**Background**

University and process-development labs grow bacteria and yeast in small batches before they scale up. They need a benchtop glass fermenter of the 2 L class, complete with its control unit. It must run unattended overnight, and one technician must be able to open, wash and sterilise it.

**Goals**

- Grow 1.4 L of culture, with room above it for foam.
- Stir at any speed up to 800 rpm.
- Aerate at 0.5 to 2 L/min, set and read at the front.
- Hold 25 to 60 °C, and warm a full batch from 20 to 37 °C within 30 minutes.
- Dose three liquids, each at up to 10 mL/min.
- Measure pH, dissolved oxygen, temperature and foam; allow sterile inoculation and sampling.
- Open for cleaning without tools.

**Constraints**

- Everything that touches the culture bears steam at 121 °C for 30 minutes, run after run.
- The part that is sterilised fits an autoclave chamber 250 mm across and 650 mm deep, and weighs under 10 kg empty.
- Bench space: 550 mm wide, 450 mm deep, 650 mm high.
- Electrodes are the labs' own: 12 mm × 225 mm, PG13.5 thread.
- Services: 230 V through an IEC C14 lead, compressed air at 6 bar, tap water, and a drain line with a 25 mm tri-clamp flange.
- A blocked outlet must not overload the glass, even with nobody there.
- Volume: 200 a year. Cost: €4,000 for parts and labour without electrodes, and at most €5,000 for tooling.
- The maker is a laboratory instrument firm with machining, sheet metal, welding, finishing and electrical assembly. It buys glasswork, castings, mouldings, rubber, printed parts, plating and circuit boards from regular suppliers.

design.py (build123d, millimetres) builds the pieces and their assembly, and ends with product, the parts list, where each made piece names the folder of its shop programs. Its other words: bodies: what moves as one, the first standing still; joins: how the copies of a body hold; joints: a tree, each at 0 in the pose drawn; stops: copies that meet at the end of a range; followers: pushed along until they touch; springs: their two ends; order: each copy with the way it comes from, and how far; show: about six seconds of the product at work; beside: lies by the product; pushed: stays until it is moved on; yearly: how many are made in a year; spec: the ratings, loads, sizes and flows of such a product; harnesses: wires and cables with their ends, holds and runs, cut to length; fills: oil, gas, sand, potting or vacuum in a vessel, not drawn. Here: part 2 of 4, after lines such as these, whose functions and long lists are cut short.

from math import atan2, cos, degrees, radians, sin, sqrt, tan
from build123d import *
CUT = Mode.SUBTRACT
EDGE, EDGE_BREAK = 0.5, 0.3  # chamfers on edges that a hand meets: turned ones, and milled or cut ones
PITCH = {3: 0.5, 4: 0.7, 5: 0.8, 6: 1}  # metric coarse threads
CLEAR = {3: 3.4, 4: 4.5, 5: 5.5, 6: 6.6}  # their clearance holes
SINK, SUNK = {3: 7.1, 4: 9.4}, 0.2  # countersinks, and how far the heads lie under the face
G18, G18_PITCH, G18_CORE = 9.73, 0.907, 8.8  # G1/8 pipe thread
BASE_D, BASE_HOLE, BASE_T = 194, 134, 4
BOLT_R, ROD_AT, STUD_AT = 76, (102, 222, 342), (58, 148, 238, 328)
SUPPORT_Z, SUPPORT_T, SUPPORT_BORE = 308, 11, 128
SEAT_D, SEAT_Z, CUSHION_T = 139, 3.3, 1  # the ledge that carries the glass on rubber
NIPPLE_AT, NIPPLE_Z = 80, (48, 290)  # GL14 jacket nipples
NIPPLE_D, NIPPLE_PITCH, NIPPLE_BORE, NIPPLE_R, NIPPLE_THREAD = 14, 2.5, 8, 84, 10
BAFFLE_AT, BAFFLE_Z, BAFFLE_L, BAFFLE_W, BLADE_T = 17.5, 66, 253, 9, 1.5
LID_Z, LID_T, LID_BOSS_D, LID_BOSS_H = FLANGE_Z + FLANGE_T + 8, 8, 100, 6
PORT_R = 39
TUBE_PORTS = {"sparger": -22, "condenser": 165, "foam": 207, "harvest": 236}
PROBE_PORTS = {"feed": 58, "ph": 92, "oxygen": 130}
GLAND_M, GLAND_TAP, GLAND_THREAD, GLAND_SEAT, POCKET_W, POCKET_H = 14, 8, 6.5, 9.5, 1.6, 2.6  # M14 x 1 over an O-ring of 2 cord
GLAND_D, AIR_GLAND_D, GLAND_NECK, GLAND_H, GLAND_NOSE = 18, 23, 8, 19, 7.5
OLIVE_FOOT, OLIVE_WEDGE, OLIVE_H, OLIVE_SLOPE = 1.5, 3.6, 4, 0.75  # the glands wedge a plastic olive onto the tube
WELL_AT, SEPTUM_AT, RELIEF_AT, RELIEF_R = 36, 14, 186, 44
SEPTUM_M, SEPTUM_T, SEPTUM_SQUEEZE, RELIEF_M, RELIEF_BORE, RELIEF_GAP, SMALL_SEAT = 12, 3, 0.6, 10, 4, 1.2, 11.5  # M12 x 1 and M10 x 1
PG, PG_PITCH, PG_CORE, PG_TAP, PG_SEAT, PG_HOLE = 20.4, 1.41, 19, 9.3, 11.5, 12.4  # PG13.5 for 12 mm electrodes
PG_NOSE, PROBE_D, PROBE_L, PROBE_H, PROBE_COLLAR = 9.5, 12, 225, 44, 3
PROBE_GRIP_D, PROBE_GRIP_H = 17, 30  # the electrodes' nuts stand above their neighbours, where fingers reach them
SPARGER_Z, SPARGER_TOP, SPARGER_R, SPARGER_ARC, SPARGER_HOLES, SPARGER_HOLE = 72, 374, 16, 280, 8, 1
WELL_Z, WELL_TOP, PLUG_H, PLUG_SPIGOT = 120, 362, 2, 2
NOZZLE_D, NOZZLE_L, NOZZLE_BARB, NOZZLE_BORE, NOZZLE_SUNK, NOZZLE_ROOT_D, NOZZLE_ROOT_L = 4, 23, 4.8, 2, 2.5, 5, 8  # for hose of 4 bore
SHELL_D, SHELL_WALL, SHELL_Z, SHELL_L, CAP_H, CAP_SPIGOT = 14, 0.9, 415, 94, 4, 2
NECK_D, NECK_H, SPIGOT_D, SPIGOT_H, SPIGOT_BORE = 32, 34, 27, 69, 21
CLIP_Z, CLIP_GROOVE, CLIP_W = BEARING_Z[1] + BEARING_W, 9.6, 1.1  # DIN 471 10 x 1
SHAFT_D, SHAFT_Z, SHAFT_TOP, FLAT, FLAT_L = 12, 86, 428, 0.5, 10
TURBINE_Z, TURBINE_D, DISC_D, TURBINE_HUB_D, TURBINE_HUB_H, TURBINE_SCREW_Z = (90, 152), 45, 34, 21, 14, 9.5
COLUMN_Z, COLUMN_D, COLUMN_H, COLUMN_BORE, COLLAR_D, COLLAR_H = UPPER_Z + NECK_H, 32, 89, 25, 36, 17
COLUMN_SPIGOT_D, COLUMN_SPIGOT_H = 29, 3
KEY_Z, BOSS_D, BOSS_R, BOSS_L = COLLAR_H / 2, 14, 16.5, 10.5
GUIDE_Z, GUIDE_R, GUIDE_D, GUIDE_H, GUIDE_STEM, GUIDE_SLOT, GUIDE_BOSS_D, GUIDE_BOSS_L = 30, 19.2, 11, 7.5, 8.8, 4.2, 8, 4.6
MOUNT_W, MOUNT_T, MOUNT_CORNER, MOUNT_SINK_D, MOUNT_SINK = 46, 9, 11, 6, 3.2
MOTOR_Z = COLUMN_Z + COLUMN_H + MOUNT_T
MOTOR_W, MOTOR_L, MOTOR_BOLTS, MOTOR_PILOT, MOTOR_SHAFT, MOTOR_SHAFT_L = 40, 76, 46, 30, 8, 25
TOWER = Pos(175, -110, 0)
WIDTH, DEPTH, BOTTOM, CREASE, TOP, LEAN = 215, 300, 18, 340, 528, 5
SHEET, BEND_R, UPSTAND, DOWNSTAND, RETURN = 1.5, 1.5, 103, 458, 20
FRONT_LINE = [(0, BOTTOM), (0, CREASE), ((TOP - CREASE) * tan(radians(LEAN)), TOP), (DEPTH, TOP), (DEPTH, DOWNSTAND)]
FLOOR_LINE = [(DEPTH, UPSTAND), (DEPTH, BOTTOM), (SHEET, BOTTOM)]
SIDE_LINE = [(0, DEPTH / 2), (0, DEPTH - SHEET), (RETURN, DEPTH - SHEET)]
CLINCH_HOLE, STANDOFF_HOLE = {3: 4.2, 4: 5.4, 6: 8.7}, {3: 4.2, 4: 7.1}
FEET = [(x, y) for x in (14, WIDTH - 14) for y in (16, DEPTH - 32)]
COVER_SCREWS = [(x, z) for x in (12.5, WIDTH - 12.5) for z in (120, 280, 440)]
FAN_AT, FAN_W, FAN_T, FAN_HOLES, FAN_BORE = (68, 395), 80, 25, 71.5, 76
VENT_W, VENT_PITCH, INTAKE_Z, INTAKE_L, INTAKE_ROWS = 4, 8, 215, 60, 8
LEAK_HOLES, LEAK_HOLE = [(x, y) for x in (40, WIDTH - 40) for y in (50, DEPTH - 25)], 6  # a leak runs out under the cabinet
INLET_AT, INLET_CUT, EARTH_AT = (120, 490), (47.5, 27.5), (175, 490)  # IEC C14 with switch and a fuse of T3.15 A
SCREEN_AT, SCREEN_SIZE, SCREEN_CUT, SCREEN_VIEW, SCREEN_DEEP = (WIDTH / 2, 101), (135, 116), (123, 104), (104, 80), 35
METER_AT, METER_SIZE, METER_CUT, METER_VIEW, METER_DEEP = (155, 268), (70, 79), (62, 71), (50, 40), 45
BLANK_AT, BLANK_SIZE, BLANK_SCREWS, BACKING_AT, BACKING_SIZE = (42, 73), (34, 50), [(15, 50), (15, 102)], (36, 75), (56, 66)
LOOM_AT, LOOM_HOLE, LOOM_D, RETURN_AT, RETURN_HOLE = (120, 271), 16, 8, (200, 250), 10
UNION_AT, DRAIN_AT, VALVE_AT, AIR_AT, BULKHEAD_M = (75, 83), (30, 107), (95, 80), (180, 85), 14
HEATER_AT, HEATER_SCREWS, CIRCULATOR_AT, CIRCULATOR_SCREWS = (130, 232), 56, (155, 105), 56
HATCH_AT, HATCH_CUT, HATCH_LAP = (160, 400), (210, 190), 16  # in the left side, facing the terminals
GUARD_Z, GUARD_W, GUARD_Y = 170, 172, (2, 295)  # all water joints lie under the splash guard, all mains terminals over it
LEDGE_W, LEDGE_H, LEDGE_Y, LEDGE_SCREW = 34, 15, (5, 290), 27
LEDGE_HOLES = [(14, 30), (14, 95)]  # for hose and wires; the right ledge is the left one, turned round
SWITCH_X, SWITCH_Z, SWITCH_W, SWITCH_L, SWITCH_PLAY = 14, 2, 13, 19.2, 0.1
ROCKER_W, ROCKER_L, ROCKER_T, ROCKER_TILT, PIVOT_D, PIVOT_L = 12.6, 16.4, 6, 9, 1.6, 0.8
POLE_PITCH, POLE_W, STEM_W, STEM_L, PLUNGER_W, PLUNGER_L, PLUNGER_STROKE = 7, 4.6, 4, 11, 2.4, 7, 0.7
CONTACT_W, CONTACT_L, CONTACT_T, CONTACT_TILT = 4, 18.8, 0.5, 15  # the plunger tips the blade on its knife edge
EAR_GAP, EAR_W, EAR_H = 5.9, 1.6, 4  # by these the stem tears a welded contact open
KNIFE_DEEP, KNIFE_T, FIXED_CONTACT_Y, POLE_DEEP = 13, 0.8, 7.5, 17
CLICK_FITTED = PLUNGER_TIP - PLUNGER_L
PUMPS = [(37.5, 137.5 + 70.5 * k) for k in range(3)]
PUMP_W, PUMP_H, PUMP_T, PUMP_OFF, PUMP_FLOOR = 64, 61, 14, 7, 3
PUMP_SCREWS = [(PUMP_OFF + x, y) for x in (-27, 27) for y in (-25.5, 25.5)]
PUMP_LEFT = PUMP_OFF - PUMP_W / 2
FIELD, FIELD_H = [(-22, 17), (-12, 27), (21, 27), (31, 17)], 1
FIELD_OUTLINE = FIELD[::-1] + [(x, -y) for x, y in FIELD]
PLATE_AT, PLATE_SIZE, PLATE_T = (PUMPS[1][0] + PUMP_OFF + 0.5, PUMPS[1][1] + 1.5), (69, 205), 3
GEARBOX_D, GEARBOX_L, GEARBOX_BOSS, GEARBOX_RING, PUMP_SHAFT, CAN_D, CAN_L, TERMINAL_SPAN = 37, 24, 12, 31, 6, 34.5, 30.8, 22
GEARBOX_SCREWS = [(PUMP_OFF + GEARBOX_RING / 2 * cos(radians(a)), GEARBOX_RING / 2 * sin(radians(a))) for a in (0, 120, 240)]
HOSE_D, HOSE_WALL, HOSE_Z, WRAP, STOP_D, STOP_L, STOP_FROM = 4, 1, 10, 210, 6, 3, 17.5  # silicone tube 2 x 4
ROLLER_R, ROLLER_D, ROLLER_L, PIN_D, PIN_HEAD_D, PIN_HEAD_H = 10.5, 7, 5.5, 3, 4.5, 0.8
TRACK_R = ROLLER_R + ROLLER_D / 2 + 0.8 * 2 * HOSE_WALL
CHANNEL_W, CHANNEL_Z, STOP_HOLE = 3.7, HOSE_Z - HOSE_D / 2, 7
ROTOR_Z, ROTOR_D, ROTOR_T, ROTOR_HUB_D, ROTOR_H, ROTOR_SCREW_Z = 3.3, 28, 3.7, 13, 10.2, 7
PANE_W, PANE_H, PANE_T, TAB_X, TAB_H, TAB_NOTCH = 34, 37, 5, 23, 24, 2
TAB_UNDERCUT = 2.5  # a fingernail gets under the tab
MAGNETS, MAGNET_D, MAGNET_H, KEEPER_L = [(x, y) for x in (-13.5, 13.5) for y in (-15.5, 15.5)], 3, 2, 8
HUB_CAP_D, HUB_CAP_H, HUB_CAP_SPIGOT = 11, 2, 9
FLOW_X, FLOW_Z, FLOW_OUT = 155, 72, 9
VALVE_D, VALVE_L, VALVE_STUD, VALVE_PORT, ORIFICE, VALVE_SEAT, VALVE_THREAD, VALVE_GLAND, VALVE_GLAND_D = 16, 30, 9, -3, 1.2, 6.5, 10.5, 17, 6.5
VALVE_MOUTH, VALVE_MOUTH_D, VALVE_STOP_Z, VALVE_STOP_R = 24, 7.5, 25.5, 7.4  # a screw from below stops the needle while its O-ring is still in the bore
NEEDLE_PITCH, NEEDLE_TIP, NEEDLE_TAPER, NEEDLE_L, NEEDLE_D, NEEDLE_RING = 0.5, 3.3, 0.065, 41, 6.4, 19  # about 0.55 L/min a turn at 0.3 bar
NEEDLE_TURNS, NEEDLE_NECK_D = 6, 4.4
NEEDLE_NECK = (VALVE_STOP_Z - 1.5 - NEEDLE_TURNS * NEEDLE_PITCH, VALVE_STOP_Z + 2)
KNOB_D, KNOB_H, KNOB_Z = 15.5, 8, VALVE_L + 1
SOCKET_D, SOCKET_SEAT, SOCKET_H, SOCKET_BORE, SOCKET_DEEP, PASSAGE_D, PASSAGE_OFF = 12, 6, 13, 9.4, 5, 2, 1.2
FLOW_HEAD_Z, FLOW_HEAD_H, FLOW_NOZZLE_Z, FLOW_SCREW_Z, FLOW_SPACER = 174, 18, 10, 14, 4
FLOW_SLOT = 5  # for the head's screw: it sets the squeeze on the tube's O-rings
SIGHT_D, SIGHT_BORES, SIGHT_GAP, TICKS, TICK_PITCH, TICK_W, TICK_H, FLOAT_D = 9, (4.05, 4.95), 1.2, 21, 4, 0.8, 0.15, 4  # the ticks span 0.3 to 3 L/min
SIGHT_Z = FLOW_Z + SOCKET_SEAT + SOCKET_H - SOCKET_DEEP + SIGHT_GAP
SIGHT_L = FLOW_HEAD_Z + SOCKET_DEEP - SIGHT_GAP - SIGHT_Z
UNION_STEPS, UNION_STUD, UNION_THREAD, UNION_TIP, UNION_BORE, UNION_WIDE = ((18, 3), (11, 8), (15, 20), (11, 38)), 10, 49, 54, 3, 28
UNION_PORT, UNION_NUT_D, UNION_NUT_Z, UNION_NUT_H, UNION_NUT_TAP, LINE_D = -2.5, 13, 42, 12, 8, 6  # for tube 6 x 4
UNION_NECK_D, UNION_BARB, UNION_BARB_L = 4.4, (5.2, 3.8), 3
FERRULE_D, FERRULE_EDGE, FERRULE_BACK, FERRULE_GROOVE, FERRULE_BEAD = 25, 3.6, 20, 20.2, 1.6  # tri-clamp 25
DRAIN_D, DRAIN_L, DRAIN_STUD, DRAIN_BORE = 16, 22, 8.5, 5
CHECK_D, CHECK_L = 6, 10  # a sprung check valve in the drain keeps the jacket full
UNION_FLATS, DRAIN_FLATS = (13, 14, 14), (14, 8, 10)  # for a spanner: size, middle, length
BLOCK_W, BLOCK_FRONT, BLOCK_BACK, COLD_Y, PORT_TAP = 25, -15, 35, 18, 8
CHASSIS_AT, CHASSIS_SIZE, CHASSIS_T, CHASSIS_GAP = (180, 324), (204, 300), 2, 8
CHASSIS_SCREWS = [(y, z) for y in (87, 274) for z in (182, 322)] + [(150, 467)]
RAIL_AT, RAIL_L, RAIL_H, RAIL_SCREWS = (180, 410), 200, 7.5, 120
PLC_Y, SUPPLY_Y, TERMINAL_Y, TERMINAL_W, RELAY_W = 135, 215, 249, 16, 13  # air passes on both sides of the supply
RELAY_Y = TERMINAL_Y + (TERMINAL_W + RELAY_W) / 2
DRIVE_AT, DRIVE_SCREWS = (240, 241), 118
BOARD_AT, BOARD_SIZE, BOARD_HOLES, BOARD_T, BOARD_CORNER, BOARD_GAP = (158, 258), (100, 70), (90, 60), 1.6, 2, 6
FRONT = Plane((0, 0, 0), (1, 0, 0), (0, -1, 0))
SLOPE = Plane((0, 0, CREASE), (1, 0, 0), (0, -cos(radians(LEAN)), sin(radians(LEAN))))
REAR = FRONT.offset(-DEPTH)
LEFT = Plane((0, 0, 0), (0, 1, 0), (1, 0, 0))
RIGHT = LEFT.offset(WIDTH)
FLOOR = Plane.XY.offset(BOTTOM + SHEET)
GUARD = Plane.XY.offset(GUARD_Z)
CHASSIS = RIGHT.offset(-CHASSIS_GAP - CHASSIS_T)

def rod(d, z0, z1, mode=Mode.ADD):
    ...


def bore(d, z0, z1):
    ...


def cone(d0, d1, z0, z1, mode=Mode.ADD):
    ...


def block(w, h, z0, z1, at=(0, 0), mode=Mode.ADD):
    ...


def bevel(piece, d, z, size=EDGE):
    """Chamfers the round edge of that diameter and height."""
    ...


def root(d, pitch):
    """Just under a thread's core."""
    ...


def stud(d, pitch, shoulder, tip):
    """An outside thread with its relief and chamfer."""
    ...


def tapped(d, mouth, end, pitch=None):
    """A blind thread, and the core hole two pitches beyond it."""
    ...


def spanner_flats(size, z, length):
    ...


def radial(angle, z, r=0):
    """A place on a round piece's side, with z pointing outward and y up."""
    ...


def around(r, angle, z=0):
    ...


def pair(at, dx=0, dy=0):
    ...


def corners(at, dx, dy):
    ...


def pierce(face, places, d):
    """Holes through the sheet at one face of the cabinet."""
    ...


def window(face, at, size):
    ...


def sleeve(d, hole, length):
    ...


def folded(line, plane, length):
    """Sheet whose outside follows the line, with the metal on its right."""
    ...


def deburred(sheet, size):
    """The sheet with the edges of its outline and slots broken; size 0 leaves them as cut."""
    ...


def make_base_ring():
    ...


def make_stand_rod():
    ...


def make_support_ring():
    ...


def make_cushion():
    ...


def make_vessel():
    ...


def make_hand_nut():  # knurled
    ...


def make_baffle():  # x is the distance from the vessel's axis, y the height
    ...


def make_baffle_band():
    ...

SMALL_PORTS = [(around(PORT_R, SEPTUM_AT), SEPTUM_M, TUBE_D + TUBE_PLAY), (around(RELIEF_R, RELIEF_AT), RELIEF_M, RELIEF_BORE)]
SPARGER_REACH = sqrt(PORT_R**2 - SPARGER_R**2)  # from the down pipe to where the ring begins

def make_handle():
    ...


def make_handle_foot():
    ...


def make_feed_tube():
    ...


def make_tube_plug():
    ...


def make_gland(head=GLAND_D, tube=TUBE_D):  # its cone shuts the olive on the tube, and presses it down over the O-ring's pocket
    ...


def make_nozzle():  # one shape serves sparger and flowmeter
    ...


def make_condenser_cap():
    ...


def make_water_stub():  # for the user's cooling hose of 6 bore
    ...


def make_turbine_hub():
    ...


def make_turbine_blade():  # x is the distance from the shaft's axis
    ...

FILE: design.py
def make_guide_screw():  # knurled; its end stands in the spigot's slot and takes the motor's torque
    with BuildPart() as screw:
        rod(GUIDE_D, 0, GUIDE_H)
        bevel(screw, GUIDE_D, GUIDE_H, 1)
        stud(4, PITCH[4], 0, -GUIDE_STEM)
    return screw.part


def make_motor_flange():
    with BuildPart() as flange:
        with BuildSketch():
            RectangleRounded(MOUNT_W, MOUNT_W, MOUNT_CORNER)
        extrude(amount=MOUNT_T)
        chamfer(flange.edges().filter_by(Plane.XY), EDGE_BREAK)
        bore(COLUMN_BORE, 0, MOUNT_T)
        bore(COLUMN_SPIGOT_D, 0, COLUMN_SPIGOT_H + 0.2)
        bore(MOTOR_PILOT + 0.04, MOUNT_T - 3, MOUNT_T)
        with PolarLocations(MOTOR_BOLTS / 2, 4, 45):
            bore(CLEAR[3], 0, MOUNT_T)
            bore(MOUNT_SINK_D, 0, MOUNT_SINK)
    return flange.part


# Cabinet

PUMP_FIXINGS = [(x + i, z + j) for x, z in PUMPS for i, j in PUMP_SCREWS]
FLOOR_FIXINGS = pair(HEATER_AT, dy=HEATER_SCREWS) + pair(CIRCULATOR_AT, dy=CIRCULATOR_SCREWS)
CHASSIS_FIXINGS = pair(RAIL_AT, RAIL_SCREWS) + pair(DRIVE_AT, dy=DRIVE_SCREWS)
BOARD_FIXINGS = corners(BOARD_AT, *BOARD_HOLES)
FAN_FIXINGS = corners(FAN_AT, FAN_HOLES, FAN_HOLES)
HATCH_FIXINGS = corners(HATCH_AT, *[size + HATCH_LAP for size in HATCH_CUT])
GUARD_FIXINGS = pair((WIDTH / 2, sum(LEDGE_Y) / 2), WIDTH - 2 * (SHEET + LEDGE_SCREW))
LEDGE_LINE = [(SHEET, GUARD_Z - LEDGE_H), (SHEET, GUARD_Z), (SHEET + LEDGE_W, GUARD_Z)]


def make_front_panel(edge=EDGE_BREAK):
    with BuildPart() as panel:
        add(folded(FRONT_LINE, LEFT, WIDTH))
        with BuildSketch(FRONT):
            with Locations(BLANK_AT):
                RectangleRounded(BLANK_SIZE[0] + 1.2, BLANK_SIZE[1] + 1.2, 4.6)
        extrude(amount=-SHEET, mode=CUT)
        add(deburred(panel.part, edge), mode=Mode.REPLACE)  # bezels and plates cover the other openings
        window(SLOPE, SCREEN_AT, SCREEN_CUT)
        window(FRONT, METER_AT, METER_CUT)
        window(REAR, INLET_AT, INLET_CUT)
        with BuildSketch(FRONT):
            with Locations((FLOW_X, FLOW_HEAD_Z + FLOW_SCREW_Z)):
                SlotOverall(FLOW_SLOT, CLEAR[3], rotation=90)
        extrude(amount=-SHEET, mode=CUT)
        pierce(FRONT, [(x + PUMP_OFF, z) for x, z in PUMPS], GEARBOX_D + 2)
        pierce(FRONT, PUMP_FIXINGS, CLINCH_HOLE[3])
        pierce(FRONT, BLANK_SCREWS, CLEAR[3])
        pierce(FRONT, [(FLOW_X, FLOW_Z)], 10.3)
        pierce(REAR, [EARTH_AT], 4)
    return panel.part


def make_floor_panel(edge=EDGE_BREAK):
    with BuildPart() as panel:
        add(deburred(folded(FLOOR_LINE, LEFT, WIDTH), edge))
        pierce(FLOOR, FEET, CLINCH_HOLE[6])
        pierce(FLOOR, FLOOR_FIXINGS, CLINCH_HOLE[4])
        pierce(FLOOR, LEAK_HOLES, LEAK_HOLE)
        pierce(REAR, [VALVE_AT, AIR_AT], BULKHEAD_M + 0.3)
    return panel.part


def side_panel():
    """A left side without its holes: it fits inside front and floor, and has a return for the cover."""
    low, high, ahead = BOTTOM + SHEET, TOP - SHEET, SHEET / cos(radians(LEAN))
    knee = CREASE - SHEET * tan(radians(LEAN / 2))
    with BuildPart() as panel:
        with BuildSketch(LEFT) as outline:
            Polygon((SHEET, low), (DEPTH - 6.5, low), (DEPTH - 6.5, high), (ahead + (high - CREASE) * tan(radians(LEAN)), high), (SHEET, knee), align=None)
            fillet(outline.vertices().group_by(Axis.Y)[-1].sort_by(Axis.X)[0], BEND_R + 0.5)
        extrude(amount=SHEET)
        add(folded(SIDE_LINE, Plane.XY.offset(low + 2), high - low - 4))
    return panel.part


def make_left_side():
    with BuildPart() as panel:
        add(side_panel())
        pierce(REAR, COVER_SCREWS[:3], CLINCH_HOLE[4])
        with BuildSketch(LEFT):
            with Locations(HATCH_AT):
                RectangleRounded(*HATCH_CUT, 8)
        extrude(amount=SHEET, mode=CUT)
        pierce(LEFT, HATCH_FIXINGS, CLINCH_HOLE[4])
        for at, d in ((LOOM_AT, LOOM_HOLE), (RETURN_AT, RETURN_HOLE), (UNION_AT, BULKHEAD_M + 0.3), (DRAIN_AT, 10)):
            pierce(LEFT, [at], d)
    return panel.part


def make_right_side():
    with BuildPart() as panel:
        add(side_panel().mirror(LEFT.offset(WIDTH / 2)))
        pierce(REAR, COVER_SCREWS[3:], CLINCH_HOLE[4])
        pierce(RIGHT, CHASSIS_SCREWS, STANDOFF_HOLE[4])
    return panel.part


def make_rear_cover(edge=EDGE_BREAK):
    with BuildPart() as cover:
        with BuildSketch():
            with Locations((WIDTH / 2, (UPSTAND + DOWNSTAND) / 2)):
                RectangleRounded(WIDTH - 1, DOWNSTAND - UPSTAND - 2, 2)
            with Locations(*COVER_SCREWS, *FAN_FIXINGS):
                Circle(CLEAR[4] / 2 + 0.25, mode=CUT)
            for k in range(-4, 5):  # the fan's grille
                with Locations((FAN_AT[0], FAN_AT[1] + k * VENT_PITCH)):
                    SlotOverall(round(sqrt(FAN_BORE**2 - (2 * k * VENT_PITCH) ** 2)), VENT_W, mode=CUT)
            with Locations((WIDTH / 2, INTAKE_Z)):
                with GridLocations(INTAKE_L + 10, VENT_PITCH, 2, INTAKE_ROWS):
                    SlotOverall(INTAKE_L, VENT_W, mode=CUT)
        extrude(amount=SHEET)
    return deburred(cover.part, edge)


def plate(at, size, thickness, corner, *holes):
    """A flat piece with round corners; each of holes is (diameter, places)."""
    with BuildPart() as piece:
        with BuildSketch():
            with Locations(at):
                RectangleRounded(*size, corner)
            for d, places in holes:
                with Locations(*places):
                    Circle(d / 2, mode=CUT)
        extrude(amount=thickness)
    return piece.part


def make_ledge():  # the left one
    with BuildPart() as ledge:
        add(folded(LEDGE_LINE, FRONT.offset(-LEDGE_Y[1]), LEDGE_Y[1] - LEDGE_Y[0]))
        pierce(GUARD, LEDGE_HOLES, RETURN_HOLE)
        pierce(GUARD, GUARD_FIXINGS[:1], CLINCH_HOLE[4])
    return ledge.part


def make_splash_guard():  # it slides out at the back, and no hose or wire passes through it
    return plate((WIDTH / 2, sum(GUARD_Y) / 2), (GUARD_W, GUARD_Y[1] - GUARD_Y[0]), SHEET, 2, (CLEAR[4], GUARD_FIXINGS))


def make_hatch(edge=EDGE_BREAK):
    return deburred(plate(HATCH_AT, [size + 2 * HATCH_LAP for size in HATCH_CUT], SHEET, 6, (CLEAR[4] + 0.5, HATCH_FIXINGS)), edge)


def make_blanking_plate():  # shuts a spare bay
    return plate(BLANK_AT, BLANK_SIZE, SHEET, 4)


def make_backing_plate():
    return plate(BACKING_AT, BACKING_SIZE, SHEET, 2, (CLINCH_HOLE[3], BLANK_SCREWS))


def make_chassis():
    return plate(CHASSIS_AT, CHASSIS_SIZE, CHASSIS_T, 4, (CLEAR[4], CHASSIS_SCREWS), (CLINCH_HOLE[4], CHASSIS_FIXINGS), (STANDOFF_HOLE[3], BOARD_FIXINGS))


def make_driver_board():
    return plate((0, 0), BOARD_SIZE, BOARD_T, BOARD_CORNER, (3.2, corners((0, 0), *BOARD_HOLES)))


# Dosing pumps

GEARBOX_FIXINGS = [(x + i, z + j) for x, z in PUMPS for i, j in GEARBOX_SCREWS]
HOSE_R = TRACK_R - HOSE_D / 2
LEGS = [around(HOSE_R, side * WRAP / 2) * Rot(0, 0, side * 90) for side in (1, -1)]  # x runs out along each leg of the tube
KEY_HOLE, KEY_HOLE_D = radial(180, ROTOR_Z + ROTOR_SCREW_Z, -PUMP_LEFT), 3.5  # for the rotor's set screw
LEG_L = (HOSE_R * cos(radians(WRAP / 2)) - PUMP_LEFT) / sin(radians(WRAP / 2))


def make_pump_plate():
    with BuildPart() as piece:
        add(plate(PLATE_AT, PLATE_SIZE, PLATE_T, 2, (GEARBOX_BOSS + 0.3, PUMPS), (CLEAR[3], PUMP_FIXINGS)))
        with Locations(*[(*at, PLATE_T) for at in GEARBOX_FIXINGS]):
            CounterSinkHole(CLEAR[3] / 2, SINK[3] / 2, counter_sink_angle=90)
    return piece.part


def pane_outline(play=0):
    with BuildSketch() as outline:
        RectangleRounded(PANE_W + 2 * play, PANE_H + 2 * play, 2 + play)
        rise = TAB_X - PANE_W / 2
        r = (TAB_H**2 / 4 + rise**2) / (2 * rise)
        with Locations((TAB_X - r, 0)):
            Circle(r + play)
        if not play:
            with Locations((TAB_X + TAB_NOTCH / 3, 0)):  # for a fingernail
                Circle(TAB_NOTCH, mode=CUT)
        fillet(outline.vertices().filter_by(lambda v: abs(v.X - PANE_W / 2 - play) < 0.01 and abs(v.Y) < TAB_H / 2 + 1), 3)
    return outline.sketch


def make_pump_body():
    top = PUMP_T + FIELD_H
    with BuildPart() as body:
        add(plate((PUMP_OFF, 0), (PUMP_W, PUMP_H), PUMP_T, 2, (CLEAR[3], PUMP_SCREWS), (GEARBOX_BOSS + 0.2, [(0, 0)])))
        with BuildSketch(Plane.XY.offset(PUMP_T)):
            Polygon(*FIELD_OUTLINE, align=None)
            add(pane_outline(0.2), mode=CUT)
        extrude(amount=FIELD_H)
        bore(2 * TRACK_R, PUMP_FLOOR, top)
        with Locations(*LEGS):  # the tube's channels, and the seats of its stops
            block(LEG_L + 4, CHANNEL_W, CHANNEL_Z, top, (LEG_L / 2 + 2, 0), CUT)
            with Locations((STOP_FROM, 0)):
                bore(STOP_HOLE, HOSE_Z - STOP_D / 2, top)
        with Locations(*MAGNETS):
            bore(MAGNET_D - 0.05, PUMP_T - KEEPER_L, PUMP_T)
        with Locations(KEY_HOLE):
            bore(KEY_HOLE_D, PUMP_LEFT, 0)
    return body.part


def make_pump_cover():
    with BuildPart() as cover:
        extrude(pane_outline(), PANE_T)
        block(TAB_X, PANE_H, 0, TAB_UNDERCUT, ((PANE_W + TAB_X) / 2, 0), CUT)
        bore(HUB_CAP_SPIGOT, 0, PANE_T)
        with Locations(*MAGNETS):
            bore(MAGNET_D + 0.05, 0, MAGNET_H)
    return cover.part


def make_hub_cap():
    with BuildPart() as cap:
        rod(HUB_CAP_D, 0, 0.8)
        cone(HUB_CAP_D - 3, HUB_CAP_D - 6, 0.8, HUB_CAP_H)
        rod(HUB_CAP_SPIGOT - 0.1, 0.5 - PANE_T, 0)
        bore(PUMP_SHAFT + 1, 0.5 - PANE_T, -0.3)
    return cap.part


def make_pump_rotor():
    with BuildPart() as rotor:
        rod(ROTOR_D, 0, ROTOR_T)
        rod(ROTOR_HUB_D, 0, ROTOR_H)
        bevel(rotor, ROTOR_HUB_D, ROTOR_H)
        bore(PUMP_SHAFT + 0.03, 0, ROTOR_H)
        with Locations(*pair((0, 0), dy=2 * ROLLER_R)):
            bore(PIN_D, 0, ROTOR_T)
        with Locations(radial(180, ROTOR_SCREW_Z)):
            bore(3, 0, ROTOR_HUB_D)
    return rotor.part


def make_roller():
    return sleeve(ROLLER_D, PIN_D + 0.1, ROLLER_L)


def make_roller_pin():
    length = ROTOR_T + ROLLER_L + 0.4
    with BuildPart() as pin:
        rod(PIN_D + 0.03, 0, length)
        bevel(pin, PIN_D + 0.03, 0, 0.3)
        rod(PIN_HEAD_D, length, length + PIN_HEAD_H)
    return pin.part


# Air flowmeter and water fittings

def make_valve_body():
    with BuildPart() as body:
        rod(VALVE_D, 0, VALVE_L)
        bevel(body, VALVE_D, VALVE_L, 1)
        stud(10, 0.75, 0, -VALVE_STUD)
        tapped(5, -VALVE_STUD, VALVE_PORT)
        bore(5 - PITCH[5], -VALVE_STUD, NEEDLE_TIP)
        bore(ORIFICE, -VALVE_STUD, VALVE_L)
        bore(6 - NEEDLE_PITCH, VALVE_SEAT, VALVE_L)
        bore(6, VALVE_THREAD, VALVE_L)
        bore(VALVE_GLAND_D, VALVE_GLAND, VALVE_L)
        bore(VALVE_MOUTH_D, VALVE_MOUTH, VALVE_L)
        cone(VALVE_GLAND_D, VALVE_MOUTH_D, VALVE_MOUTH - 1, VALVE_MOUTH, CUT)
        with Locations(radial(-90, VALVE_STOP_Z)):
            bore(3, 0, VALVE_D)
            bore(6, VALVE_STOP_R, VALVE_D)
        with Locations(radial(90, FLOW_OUT)):
            bore(SOCKET_D + 0.1, SOCKET_SEAT, VALVE_D)
            with Locations((PASSAGE_OFF, 0)):
                bore(PASSAGE_D, 0, VALVE_D)
    return body.part


def make_needle():  # harder than its seat, so that neither tip nor thread seizes
    heel = VALVE_THREAD - 1
    with BuildPart() as needle:
        cone(*[ORIFICE + NEEDLE_TAPER * (z - VALVE_SEAT) for z in (NEEDLE_TIP, heel)], NEEDLE_TIP, heel)
        rod(root(6, NEEDLE_PITCH), heel, heel + 1.5)
        stud(6, NEEDLE_PITCH, VALVE_GLAND + 0.3, heel + 1.5)
        rod(NEEDLE_D, VALVE_GLAND + 0.3, NEEDLE_RING - 1)
        rod(VALVE_GLAND_D - 2.4, NEEDLE_RING - 1, NEEDLE_RING + 1)  # groove of an O-ring 4 x 1.5
        rod(NEEDLE_D, NEEDLE_RING + 1, NEEDLE_NECK[0])
        rod(NEEDLE_NECK_D, *NEEDLE_NECK)
        rod(NEEDLE_D, NEEDLE_NECK[1], NEEDLE_L)
        bevel(needle, NEEDLE_D, NEEDLE_L, 1.2)
    return needle.part


def make_knob():  # knurled
    with BuildPart() as knob:
        rod(KNOB_D, 0, KNOB_H)
        bevel(knob, KNOB_D, KNOB_H, 1)
        bore(NEEDLE_D + 0.1, 0, KNOB_H)
        with Locations(radial(-90, KNOB_H / 2)):
            bore(3, 0, KNOB_D)
    return knob.part


def make_tube_socket():  # the passage lies off centre, so that the float can't shut it
    with BuildPart() as socket:
        rod(SOCKET_D, 0, SOCKET_H)
        bore(SOCKET_BORE, SOCKET_H - SOCKET_DEEP, SOCKET_H)
        with Locations((-PASSAGE_OFF, 0)):
            bore(PASSAGE_D, 0, SOCKET_H)
    return socket.part


def make_flow_head():
    with BuildPart() as head:
        rod(SOCKET_D, 0, FLOW_HEAD_H)
        bevel(head, SOCKET_D, FLOW_HEAD_H)
        bore(SOCKET_BORE, 0, SOCKET_DEEP)
        with Locations((PASSAGE_OFF, 0)):
            bore(PASSAGE_D, 0, FLOW_NOZZLE_Z + 0.5)
        with Locations(radial(0, FLOW_NOZZLE_Z)):
            bore(NOZZLE_BORE, PASSAGE_OFF, SOCKET_D)
            bore(NOZZLE_ROOT_D + 0.1, SOCKET_D / 2 - NOZZLE_SUNK, SOCKET_D)
        with Locations(radial(90, FLOW_SCREW_Z)):
            bore(6.2, FLOW_OUT - FLOW_SPACER, SOCKET_D)
            tapped(3, SOCKET_D, -0.5)
    return head.part


TICK_Z = [SIGHT_L / 2 + TICK_PITCH * (k - TICKS // 2) for k in range(TICKS)]


def make_sight_tube():
    with BuildPart() as tube:
        rod(SIGHT_D, 0, SIGHT_L)
        with BuildSketch(Plane.XZ):
            with Locations(*[(SIGHT_D / 2, z) for z in TICK_Z]):
                Rectangle(2 * TICK_H, TICK_W)
        revolve(axis=Axis.Z, mode=CUT)
        cone(*SIGHT_BORES, 0, SIGHT_L, CUT)
    return tube.part


def make_flow_union():
    with BuildPart() as union:
        for (d, z), start in zip(UNION_STEPS, [0] + [z for _, z in UNION_STEPS]):
            rod(d, start, z)
        stud(10, 1, UNION_STEPS[-1][1], UNION_THREAD)
        rod(UNION_NECK_D, UNION_THREAD, UNION_TIP - UNION_BARB_L)
        cone(*UNION_BARB, UNION_TIP - UNION_BARB_L, UNION_TIP)
        stud(BULKHEAD_M, 0.75, 0, -UNION_STUD)
        tapped(G18, -UNION_STUD, UNION_PORT, G18 - G18_CORE)
        bore(UNION_BORE + 2, -UNION_STUD, UNION_WIDE)
        bore(UNION_BORE, -UNION_STUD, UNION_TIP)
        spanner_flats(*UNION_FLATS)
    return union.part


def make_union_nut():  # knurled; it pinches the tube on the union's barb
    with BuildPart() as nut:
        rod(UNION_NUT_D, 0, UNION_NUT_H)
        bevel(nut, UNION_NUT_D, UNION_NUT_H, 2)
        bore(LINE_D + 0.2, 0, UNION_NUT_H)
        tapped(10, 0, UNION_NUT_TAP, 1)
    return nut.part


def make_drain_ferrule():  # its thread goes in with pipe sealant and draws the manifold to the wall
    back = DRAIN_L - FERRULE_EDGE
    with BuildPart() as ferrule:
        rod(DRAIN_D, 0, DRAIN_L)
        cone(DRAIN_D, FERRULE_D, back - (FERRULE_D - DRAIN_D) / 2 * tan(radians(FERRULE_BACK)), back)
        rod(FERRULE_D, back, DRAIN_L)
        stud(G18, G18_PITCH, 0, -DRAIN_STUD)
        bore(DRAIN_BORE, -DRAIN_STUD, DRAIN_L)
        bore(CHECK_D, -DRAIN_STUD, CHECK_L + 1 - DRAIN_STUD)
        spanner_flats(*DRAIN_FLATS)
        with Locations((0, 0, DRAIN_L)):
            Torus(FERRULE_GROOVE / 2, FERRULE_BEAD, mode=CUT)
    return ferrule.part


# Drain, return, tap water, relief and suction; z points out of each
BLOCK_PORTS = [radial(180, 0, BLOCK_W / 2), Pos(0, 0, BLOCK_W / 2), Pos(0, COLD_Y) * radial(0, 0, BLOCK_W / 2), Pos(0, COLD_Y, -BLOCK_W / 2) * Rot(180, 0, 0),
               radial(90, 0, BLOCK_BACK)]
BLOCK_DEPTHS = [BLOCK_W / 2] * 4 + [BLOCK_BACK]


def make_manifold():
    with BuildPart() as manifold:
        block(BLOCK_W, BLOCK_BACK - BLOCK_FRONT, -BLOCK_W / 2, BLOCK_W / 2, (0, (BLOCK_FRONT + BLOCK_BACK) / 2))
        for port, depth in zip(BLOCK_PORTS, BLOCK_DEPTHS):
            with Locations(port):
                bore(G18, -PORT_TAP, 0)
                bore(G18_CORE, -depth, 0)
                cone(0.1, G18_CORE, -depth - 0.3 * G18_CORE, -depth, CUT)
    return manifold.part


# Standard parts

def hexagon(flats, z0, z1, mode=Mode.ADD):
    extrude(Face(Wire.make_polygon([around(flats / sqrt(3), 60 * k, z0).position for k in range(6)])), z1 - z0, dir=(0, 0, 1), mode=mode)


def screw(head, d, length):
    with BuildPart() as piece:
        rod(d, -length, 0)
        bevel(piece, d, -length, 0.12 * d)
        if head == "cap":
            rod({3: 5.5, 4: 7, 5: 8.5}[d], 0, top := d)
        elif head == "button":
            rod(1.9 * d, 0, top := 0.55 * d)
            fillet(piece.edges().sort_by(Axis.Z)[-1], 0.45 * d)
        elif head == "sunk":
            cone(d, 2.24 * d, -0.62 * d, top := 0)
        else:
            top = 0
        hexagon(0.6 * d if head else d / 2, top - 0.35 * d, top, CUT)
    return piece.part


def nut(d, flats, height):
    with BuildPart() as piece:
        hexagon(flats, 0, height)
        bore(d, 0, height)
    return piece.part


def clinch_nut(d, body, height):
    with BuildPart() as piece:
        rod(body, 0, height)
        rod(CLINCH_HOLE[d], -0.9, 0)
        bore(d, -0.9, height)
    return piece.part


def o_ring(inside, cord):
    with BuildPart() as ring:
        Torus((inside + cord) / 2, cord / 2)
    return ring.part


def olive(tube):
    with BuildPart() as piece:
        rod(tube + OLIVE_WEDGE + 0.8, 0, OLIVE_FOOT)
        cone(tube + OLIVE_WEDGE, tube + OLIVE_WEDGE - OLIVE_SLOPE * OLIVE_H, OLIVE_FOOT, OLIVE_FOOT + OLIVE_H)
        bore(tube, 0, OLIVE_FOOT + OLIVE_H)
    return piece.part


def stepped(*steps, hole=0):
    """A round bought part from its (diameter, from, to) steps."""
    with BuildPart() as piece:
        for step in steps:
            rod(*step)
        if hole:
            bore(hole, min(s[1] for s in steps), max(s[2] for s in steps))
    return piece.part


def make_circlip():
    with BuildPart() as clip:
        with BuildSketch():
            with Locations((0, 0.4)):
                Circle(6.2)
            with Locations((-2.7, -5.4), (2.7, -5.4)):
                Circle(1.9)
                Circle(0.75, mode=CUT)
            Circle(CLIP_GROOVE / 2, mode=CUT)
            Rectangle(2.4, 10, align=(Align.CENTER, Align.MAX), mode=CUT)
        extrude(amount=1)
    return clip.part


def push_in(thread, length, flats, height, passage):
    """A straight fitting for tube 6 x 4."""
    with BuildPart() as fitting:
        rod(thread, -length, 0)
        hexagon(flats, 0, 5)
        rod(flats - 1, 5, height)
        bore(passage, -length, height)
        bore(LINE_D + 0.2, 5, height)
    return fitting.part


def make_reducer():
    return stepped((G18, -6, 0), (20, 0, REDUCER_L - 12), (12, REDUCER_L - 12, REDUCER_L), hole=4)


def relief_valve(thread, length, flats, height):
    """Its sprung poppet is not drawn; it blows off through two side holes."""
    with BuildPart() as valve:
        rod(thread, -GLAND_THREAD, 0)
        rod(thread - 1.2, -length, 0)
        rod(flats + 1, 0, height - 6)
        hexagon(flats, height - 6, height)
        bore(RELIEF_BORE, -length, 2)
        with Locations(radial(0, height / 2)):
            bore(3, -flats, flats)
    return valve.part


def make_grommet(hole, inside):
    return stepped((hole + 3, -2, 0), (hole, 0, SHEET), (hole + 2, SHEET, SHEET + 2), hole=inside)

# Bought units

CAP_D, CAP_L, FITTING_L, M5_FITTING_L, REDUCER_L, FOOT_PAD_D, FOOT_PAD_H = 19, 20, 19, 17, 42, 24, 8
ELBOW, ELBOW_L = Pos(0, 0, CAP_L - 7) * Rot(0, -90, 0), 8
NOSE_D, NOSE_L, LATCH_Z, COUPLER_D, COUPLER_L = 7, 12, 3, 14, 30  # quick couplings
PT100_L, PT100_H = WELL_TOP - WELL_Z - 4, 14
CLAMP_Z = -20  # where a panel clamp hooks into its unit
BOOT = Pos(4, 12, MOTOR_Z + MOTOR_L + 4) * radial(85, 0) * Rot(-25, 0, 0)  # where the motor's cable leaves


def make_nipple_cap():  # GL14, with a swivelling elbow that ends in the plug of a quick coupling
    with BuildPart() as cap:
        rod(CAP_D, -NIPPLE_THREAD + 1, 5)
        rod(10, 5, CAP_L)
        with Locations(ELBOW):
            rod(10, 0, ELBOW_L)
            rod(NOSE_D - 1, 0, ELBOW_L + NOSE_L)
            rod(NOSE_D, ELBOW_L + LATCH_Z, ELBOW_L + NOSE_L)
            bore(4, -2, ELBOW_L + NOSE_L)
        bore(NIPPLE_D, -NIPPLE_THREAD, 0)
        bore(4, 0, ELBOW.position.Z)
    return cap.part


def make_coupler():  # its valve is not drawn
    with BuildPart() as coupler:
        rod(COUPLER_D, 0, COUPLER_L - 10)
        rod(COUPLER_D - 3, 0, COUPLER_L)
        bore(4, 0, COUPLER_L)
        bore(NOSE_D - 0.9, 0, LATCH_Z)
        bore(NOSE_D + 0.05, LATCH_Z - 0.05, NOSE_L + 0.5)
    return coupler.part


def make_autoclave_cap():  # it goes over the spigot, slot and slit while the drive is off
    with BuildPart() as cap:
        rod(SPIGOT_D + 3, 0, 33)
        bore(SPIGOT_D - 1, 0, 31)
    return cap.part


def make_probe():  # from the collar that presses its O-ring
    return stepped((PROBE_D, -PROBE_L, PG_NOSE + PROBE_H), (PG_CORE - 1, 0, PROBE_COLLAR), (14, PG_NOSE + PROBE_GRIP_H + 8, PG_NOSE + PROBE_H))


def make_probe_nut():  # it turns on the electrode's neck, and has room there to come off its thread
    return stepped((PG, PROBE_COLLAR, PG_NOSE + 2), (PROBE_GRIP_D, PG_NOSE + 2, PG_NOSE + PROBE_GRIP_H), hole=PROBE_D + 0.2)


def make_motor():
    with BuildPart() as motor:
        block(MOTOR_W, MOTOR_W, 0, MOTOR_L)
        chamfer(motor.edges().filter_by(Axis.Z), 3.5)
        chamfer(motor.edges().group_by(Axis.Z)[-1], 1.5)
        with BuildSketch(Plane.XY.offset(5)):  # the seam of the end shield
            Rectangle(MOTOR_W + 2, MOTOR_W + 2)
            RectangleRounded(MOTOR_W - 1, MOTOR_W - 1, 7, mode=CUT)
        extrude(amount=0.5, mode=CUT)
        block(MOTOR_W - 10, MOTOR_W - 10, MOTOR_L, MOTOR_L + 1.5)
        with Locations(radial(-45, 8.5, (MOTOR_W - 3.5) / sqrt(2))):  # a screw head
            bore(3.4, -1, 0)
            rod(2.8, -1, 0.3)
        rod(MOTOR_PILOT, -2.5, 0)
        bore(MOTOR_SHAFT + 0.1, -2.5, 50)
        with PolarLocations(MOTOR_BOLTS / 2, 4, 45):
            bore(3, 0, 7)
        with Locations(Pos(0, 0, -MOTOR_Z) * BOOT):
            rod(10, -10, 0)
    return motor.part


def make_motor_shaft():
    with BuildPart() as shaft:
        rod(MOTOR_SHAFT, -MOTOR_SHAFT_L, 49.9)
        block(2 * FLAT, MOTOR_SHAFT, -MOTOR_SHAFT_L, -6, (MOTOR_SHAFT / 2, 0), CUT)
    return shaft.part


def make_gear_motor():  # the gearbox's middle lies toward -y
    end = -GEARBOX_L - CAN_L
    with BuildPart() as motor:
        with Locations((0, -PUMP_OFF)):
            rod(GEARBOX_D, -3, 0)
            rod(GEARBOX_D - 0.6, -GEARBOX_L, 0)
            rod(GEARBOX_D, -GEARBOX_L, 1 - GEARBOX_L)
            rod(CAN_D, end, -GEARBOX_L)
            with PolarLocations(GEARBOX_RING / 2, 6, 30):
                bore(3, -3, 0)
        fillet(motor.edges().filter_by(GeomType.CIRCLE).group_by(Axis.Z)[0], 2)
        rod(GEARBOX_BOSS, 0, 6)
        bore(PUMP_SHAFT + 0.06, -6, 6)
        with Locations((0, -PUMP_OFF)):
            rod(10, end - 2.5, end)
            for at in pair((0, 0), TERMINAL_SPAN):
                block(0.5, 3, end - 6, end, at)
    return motor.part


def make_gear_motor_shaft():
    with BuildPart() as shaft:
        rod(PUMP_SHAFT, -5.9, 21)
        bevel(shaft, PUMP_SHAFT, 21)
        block(PUMP_SHAFT, 2 * FLAT, 9, 21, (0, PUMP_SHAFT / 2), CUT)
    return shaft.part


def make_pump_tube():  # drawn round under the rollers, and without its tails to bottle and vessel
    ends = [leg * Pos(LEG_L - 0.6, 0) for leg in LEGS]
    with BuildPart() as tube:
        with BuildLine() as path:
            Line(ends[0].position, LEGS[0].position)
            ThreePointArc(LEGS[0].position, (HOSE_R, 0), LEGS[1].position)
            Line(LEGS[1].position, ends[1].position)
        with BuildSketch(Plane(ends[0] * Rot(0, 90, 0))):
            Circle(HOSE_D / 2)
            Circle(HOSE_D / 2 - HOSE_WALL, mode=CUT)
        sweep(path=path.wire())
        with Locations(*[leg * Pos(STOP_FROM, 0) * Rot(0, 90, 0) * Pos(0, 0, -STOP_L / 2) for leg in LEGS]):
            add(sleeve(STOP_D, HOSE_D - 0.5, STOP_L))
    return tube.part


def panel_unit(size, cut, deep, view, view_y):
    with BuildPart() as unit:
        with BuildSketch():
            RectangleRounded(*size, 4)
        extrude(amount=6)
        chamfer(unit.edges().group_by(Axis.Z)[-1], 1.5)
        block(cut[0] - 1, cut[1] - 1, -deep, 0)
        block(*view, 4, 6, (0, view_y), CUT)
        with BuildSketch(Plane.XY.offset(6)):
            with Locations((0, view_y)):
                RectangleRounded(view[0] + 4, view[1] + 4, 2)
        extrude(amount=-0.7, mode=CUT)
        for at in pair((0, 0), cut[0] - 1):
            block(6, 8, CLAMP_Z - 2, CLAMP_Z + 2, at, CUT)
    return unit.part


def slab(w, h, z0, z1):
    with BuildPart() as piece:
        block(w, h, z0, z1)
    return piece.part


def make_panel_clamp():
    with BuildPart() as clamp:
        block(3, 7.8, CLAMP_Z - 2, CLAMP_Z + 2, (-1.5, 0))
        block(8, 10, CLAMP_Z - 5, CLAMP_Z + 5, (4, 0))
        with Locations((4.5, 0)):
            rod(4, CLAMP_Z - 10, -SHEET)
    return clamp.part


SWITCH, POLES = Pos(SWITCH_X, 0, SWITCH_Z), pair((0, 0), POLE_PITCH)


def switch_well(at, width, ridge, slope):
    """A pocket whose floor falls to both sides of a ridge under the pivot."""
    eaves = ridge + SWITCH_L / 2 * tan(radians(slope))
    with BuildSketch(Plane(SWITCH * Pos(*at) * Plane.YZ.location)) as well:
        Polygon((0, -ridge), (SWITCH_L / 2, -eaves), (SWITCH_L / 2, ROCKER_T), (-SWITCH_L / 2, ROCKER_T), (-SWITCH_L / 2, -eaves), align=None)
    extrude(well.sketch, width / 2, both=True, mode=CUT)


def make_mains_inlet():
    with BuildPart() as inlet:  # its fixed metal is drawn as one with the body
        block(INLET_CUT[0] + 4, INLET_CUT[1] + 3.5, 0, 3)
        block(INLET_CUT[0] - 0.4, INLET_CUT[1] - 0.4, -24, 0)
        for side in (-1, 1):  # snaps
            block(8, 0.7, -SHEET - 3, -SHEET - 0.05, (0, side * (INLET_CUT[1] / 2 + 0.15)))
        block(16.6, 24.6, -13.5, 3, (-13.5, 0), CUT)
        for at in ((-15.5, -7), (-15.5, 7), (-11.5, 0)):  # C14 pins
            block(4, 2, -13.5, 1.5, at)
        block(8, 24, 2, 3, mode=CUT)  # fuse drawer
        switch_well((0, 0), SWITCH_W, ROCKER_T / 2 / cos(radians(ROCKER_TILT)), ROCKER_TILT)  # its floor stops the rocker both ways
        for pole in POLES:  # knife edge in the middle, fixed contact at -y, dead rest at +y
            switch_well(pole, POLE_W, KNIFE_DEEP, CONTACT_TILT)
            with Locations(*[SWITCH * Pos(*at) for at in pair(pole, dy=FIXED_CONTACT_Y + KNIFE_T / 2)]):
                block(POLE_W, FIXED_CONTACT_Y - KNIFE_T / 2, -POLE_DEEP, 0, mode=CUT)
        with Locations(*[SWITCH * radial(a, 0, SWITCH_W / 2) for a in (0, 180)]):
            rod(PIVOT_D, -PIVOT_L, 0)
        for x in (-12, 2, 16):  # tabs: earth, neutral and switched live
            block(0.8, 4.8, -32, -24, (x, 0))
    return inlet.part


def make_mains_rocker():
    with BuildPart() as rocker:
        Box(ROCKER_W, ROCKER_L, ROCKER_T)
        with Locations(*POLES):
            block(STEM_W, STEM_W, -STEM_L, 0)
            block(PLUNGER_W + SWITCH_PLAY, PLUNGER_W + SWITCH_PLAY, -STEM_L, 0, mode=CUT)
        with Locations(*[radial(a, 0, SWITCH_W / 2) for a in (0, 180)]):
            bore(PIVOT_D + SWITCH_PLAY, -2 * PIVOT_L, 0)
    return rocker.part


def make_rocker_plunger():
    with BuildPart() as plunger:
        block(PLUNGER_W, PLUNGER_W, PLUNGER_W / 2 - PLUNGER_L, 0)
        with Locations(radial(0, PLUNGER_W / 2 - PLUNGER_L)):
            Cylinder(PLUNGER_W / 2, PLUNGER_W)
    return plunger.part


def make_contact_blade():
    with BuildPart() as blade:
        block(CONTACT_W, CONTACT_L, 0, CONTACT_T)
        for at in pair((0, 0), dy=EAR_GAP + CONTACT_T):
            block(EAR_W, CONTACT_T, 0, EAR_H, at)
    return blade.part


def make_fan_frame():
    with BuildPart() as frame:
        add(plate((0, 0), (FAN_W, FAN_W), FAN_T, 4, (4.3, corners((0, 0), FAN_HOLES, FAN_HOLES)), (FAN_BORE, [(0, 0)])))
        rod(35, 0, 3)
        rod(8, 0, 15)
        with PolarLocations(0, 2, angular_range=180):
            block(FAN_W - 1, 3, 0, 3)
    return frame.part


def make_fan_rotor():
    with BuildPart() as rotor:
        rod(35, 4, FAN_T - 1)
        bore(8.1, 4, 15)
        with PolarLocations(26.5, 7):
            with Locations((0, 0, 14)):
                Box(20, 18, 1.2, rotation=(40, 0, 0))
    return rotor.part


def make_rail():  # EN 60715, 35 x 7.5
    with BuildPart() as rail:
        block(RAIL_L, 27, 0, RAIL_H)
        block(RAIL_L, 35, RAIL_H - 1, RAIL_H)
        block(RAIL_L, 25, 1, RAIL_H, mode=CUT)
        with Locations(*pair((0, 0), RAIL_SCREWS)):
            bore(CLEAR[4], 0, 1)
    return rail.part


def rail_unit(w, h, deep):
    with BuildPart() as unit:
        block(w, h, 2, RAIL_H + deep)
        block(w, 34, 0, RAIL_H, mode=CUT)
        block(w, 35.1, RAIL_H - 1.05, RAIL_H, mode=CUT)
    return unit.part


def footed(foot, body, fixings):
    """A unit on a mounting flange."""
    with BuildPart() as unit:
        add(plate((0, 0), foot, 3, 2, (CLEAR[4], fixings)))
        block(*body[:2], 3, body[2])
    return unit.part


def water_unit(w, length, ports, taps=()):
    """A circulator or flow heater on its flange, with push-in ports."""
    with BuildPart() as unit:
        add(footed((length, HEATER_SCREWS + 12), (length, w, 46), pair((0, 0), dy=HEATER_SCREWS)))
        with Locations(*ports):
            rod(12, -2, 12)
            bore(LINE_D + 0.2, 0, 12)
        for tap in taps:
            with Locations(tap):
                bore(G18, -PORT_TAP, 0)
    return unit.part


LINE_Z = 26
HEATER_PORTS = [radial(180, LINE_Z, 50), Pos(CIRCULATOR_AT[0] - HEATER_AT[0] + 10, 0) * radial(-90, LINE_Z, 20)]
HEATER_TAP = Pos(-30, 0) * radial(-90, LINE_Z, 20)  # for a relief valve that feels the circulator's head too
CIRCULATOR_PORTS = [radial(180, LINE_Z, 30), Pos(10, 0) * radial(90, LINE_Z, 20)]
BULKHEAD_L, WATER_VALVE_L = 14, 50


def make_water_valve():  # push-in ports at both ends; the thread stands out through the wall
    with BuildPart() as valve:
        rod(BULKHEAD_M, -12, 0)
        hexagon(17, 0, 5)
        rod(12, 5, WATER_VALVE_L)
        block(22, 22, 5, 35)
        block(26, 30, 7, 33, (0, 24))
        bore(4, -12, WATER_VALVE_L)
    return valve.part


def make_air_inlet():
    with BuildPart() as inlet:
        rod(BULKHEAD_M, -12, 0)
        hexagon(17, 0, BULKHEAD_L)
        bore(4, -12, BULKHEAD_L)
        bore(G18, BULKHEAD_L - PORT_TAP, BULKHEAD_L)
    return inlet.part


def make_tie_mount():
    with BuildPart() as mount:
        block(19, 19, 0, 1.5)
        block(8, 8, 1.5, 5)
        block(4, 8, 1.5, 3.5, mode=CUT)
    return mount.part


# Places

def on(face, at, z=0):
    """On a face of the cabinet, with z along the face's normal."""
    return TOWER * face.location * Pos(*at, z)


FLIP = Rot(0, 180, 0)
LID = Pos(0, 0, LID_Z)
PORT = {name: around(PORT_R, a, LID_Z) for name, a in {**TUBE_PORTS, **PROBE_PORTS, "thermowell": WELL_AT}.items()}
SEPTUM, RELIEF = [LID * place for place, _, _ in SMALL_PORTS]
COLUMN = Pos(0, 0, COLUMN_Z)
KEY = COLUMN * radial(0, KEY_Z)


def upright(port, z, angle=0):
    """In a port's axis at a height above the bench, turned to an angle."""
    return Pos(PORT[port].position.X, PORT[port].position.Y, z) * Rot(0, 0, angle)


SPARGER = upright("sparger", SPARGER_TOP, TUBE_PORTS["sparger"] + 180 + degrees(atan2(SPARGER_R, SPARGER_REACH))) * Rot(180, 0, 0)
AIR_HEAD = upright("sparger", LID_Z + GLAND_H)
SHELL = upright("condenser", SHELL_Z)
GLANDS = ("foam", "harvest", "sparger", "condenser")
TURBINES = [Pos(0, 0, z) for z in TURBINE_Z]
PUMP = [on(FRONT, at, PLATE_T) for at in PUMPS]
GEAR_MOTORS = [on(FRONT, at) * Rot(0, 0, 90) for at in PUMPS]
ROLLERS = [pump * Pos(*at, ROTOR_Z) for pump in PUMP for at in pair((0, 0), dy=2 * ROLLER_R)]
VALVE = on(FRONT, (FLOW_X, FLOW_Z))
SIGHT = TOWER * Pos(FLOW_X, -FLOW_OUT, 0)
FLOAT_Z = SIGHT_Z - SIGHT_GAP + FLOAT_D / 2
SCREEN, METER = on(SLOPE, SCREEN_AT), on(FRONT, METER_AT)
CLAMPS = [unit * around(cut[0] / 2 - 0.5, a) for unit, cut in ((SCREEN, SCREEN_CUT), (METER, METER_CUT)) for a in (0, 180)]
INLET, EARTH = on(REAR, INLET_AT) * FLIP, on(REAR, EARTH_AT)
ROCKER = INLET * SWITCH * Rot(ROCKER_TILT, 0, 0)
PLUNGERS = [ROCKER * Pos(*at, -CLICK_FITTED) for at in POLES]
CONTACTS = [INLET * SWITCH * Pos(*at, -KNIFE_DEEP) * Rot(-CONTACT_TILT, 0, 0) for at in POLES]
FAN = on(REAR, FAN_AT, SHEET)
UNION, DRAIN = on(LEFT, UNION_AT) * FLIP, on(LEFT, DRAIN_AT) * FLIP
MANIFOLD = TOWER * Pos(SHEET + BLOCK_W / 2, *DRAIN_AT)
FITTINGS = [MANIFOLD * BLOCK_PORTS[1], MANIFOLD * BLOCK_PORTS[4], UNION * Pos(0, 0, -UNION_STUD) * FLIP]
REDUCER, JACKET_RELIEF = [MANIFOLD * port for port in BLOCK_PORTS[2:4]]  # with the drain blocked, neither tap nor heater can burst the glass
AIR_FITTING = VALVE * Pos(0, 0, -VALVE_STUD) * FLIP
WATER_VALVE, AIR_INLET = on(REAR, VALVE_AT, SHEET), on(REAR, AIR_AT, SHEET)
REGULATOR = AIR_INLET * Pos(0, 0, BULKHEAD_L)  # with the exhaust blocked, regulator and relief valve each keep the vessel under 0.5 bar
HEATER, CIRCULATOR = on(FLOOR, HEATER_AT), on(FLOOR, CIRCULATOR_AT)
CAPS = [radial(NIPPLE_AT, z, NIPPLE_R) * Rot(0, 0, droop) for z, droop in zip(NIPPLE_Z, (0, 35))]
COUPLERS = [cap * ELBOW * Pos(0, 0, ELBOW_L) for cap in CAPS]
LEDGES = [TOWER, TOWER * Pos(WIDTH, sum(LEDGE_Y)) * Rot(0, 0, 180)]
GROMMETS = [ledge * Pos(*at, GUARD_Z - SHEET) for ledge in LEDGES for at in LEDGE_HOLES]
PLC, SUPPLY, TERMINALS, RELAY = [on(CHASSIS, (y, RAIL_AT[1])) * FLIP for y in (PLC_Y, SUPPLY_Y, TERMINAL_Y, RELAY_Y)]
DRIVE, BOARD = on(CHASSIS, DRIVE_AT) * FLIP, on(CHASSIS, BOARD_AT, -BOARD_GAP) * FLIP
TIES = [*[on(RIGHT, at, -SHEET) * FLIP * Rot(0, 0, 90) for at in ((64, 330), (190, 130), (255, 130))], on(LEFT, (275, 265), SHEET) * Rot(0, 0, 90),
        on(CHASSIS, (270, 250)) * FLIP * Rot(0, 0, 90)]

if __name__ == "__main__":
    stand_rod, hand_nut, baffle, band, handle, handle_foot = make_stand_rod(), make_hand_nut(), make_baffle(), make_baffle_band(), make_handle(), make_handle_foot()
    gland, plug, feed_tube, cap, stub, nozzle = make_gland(), make_tube_plug(), make_feed_tube(), make_condenser_cap(), make_water_stub(), make_nozzle()
    turbine_hub, blade, probe, gear_motor = make_turbine_hub(), make_turbine_blade(), make_probe(), make_gear_motor()
    body, cover, rotor, roller, pin, tube = make_pump_body(), make_pump_cover(), make_pump_rotor(), make_roller(), make_roller_pin(), make_pump_tube()
    sunk_m4, button_m4, button_m3, set_m4, set_m3 = screw("sunk", 4, 12), screw("button", 4, 8), screw("button", 3, 6), screw("", 4, 5), screw("", 3, 4)
    clinch_m3, clinch_m4, tube_ring = clinch_nut(3, 6.3, 1.5), clinch_nut(4, 7.9, 2), o_ring(5.5, 2)
    assembly = Compound(children=[
        make_base_ring(),  # Base ring-1
        *[around(BOLT_R, a, BASE_T) * stand_rod for a in ROD_AT],  # Stand rod
        *[around(BOLT_R, a, SUNK) * FLIP * sunk_m4 for a in ROD_AT],  # Base screw
        Pos(0, 0, SUPPORT_Z) * make_support_ring(),  # Support ring-1
        Pos(0, 0, SUPPORT_Z + SEAT_Z) * make_cushion(),  # Cushion-1
        make_vessel(),  # Vessel-1
        *[place * make_nipple_cap() for place in CAPS],  # Nipple cap
        *[place * make_coupler() for place in COUPLERS],  # Jacket coupler
        *[Rot(0, 0, BAFFLE_AT + 90 * k) * Rot(90, 0, 0) * Pos(0, 0, -BLADE_T / 2) * baffle for k in range(4)],  # Baffle
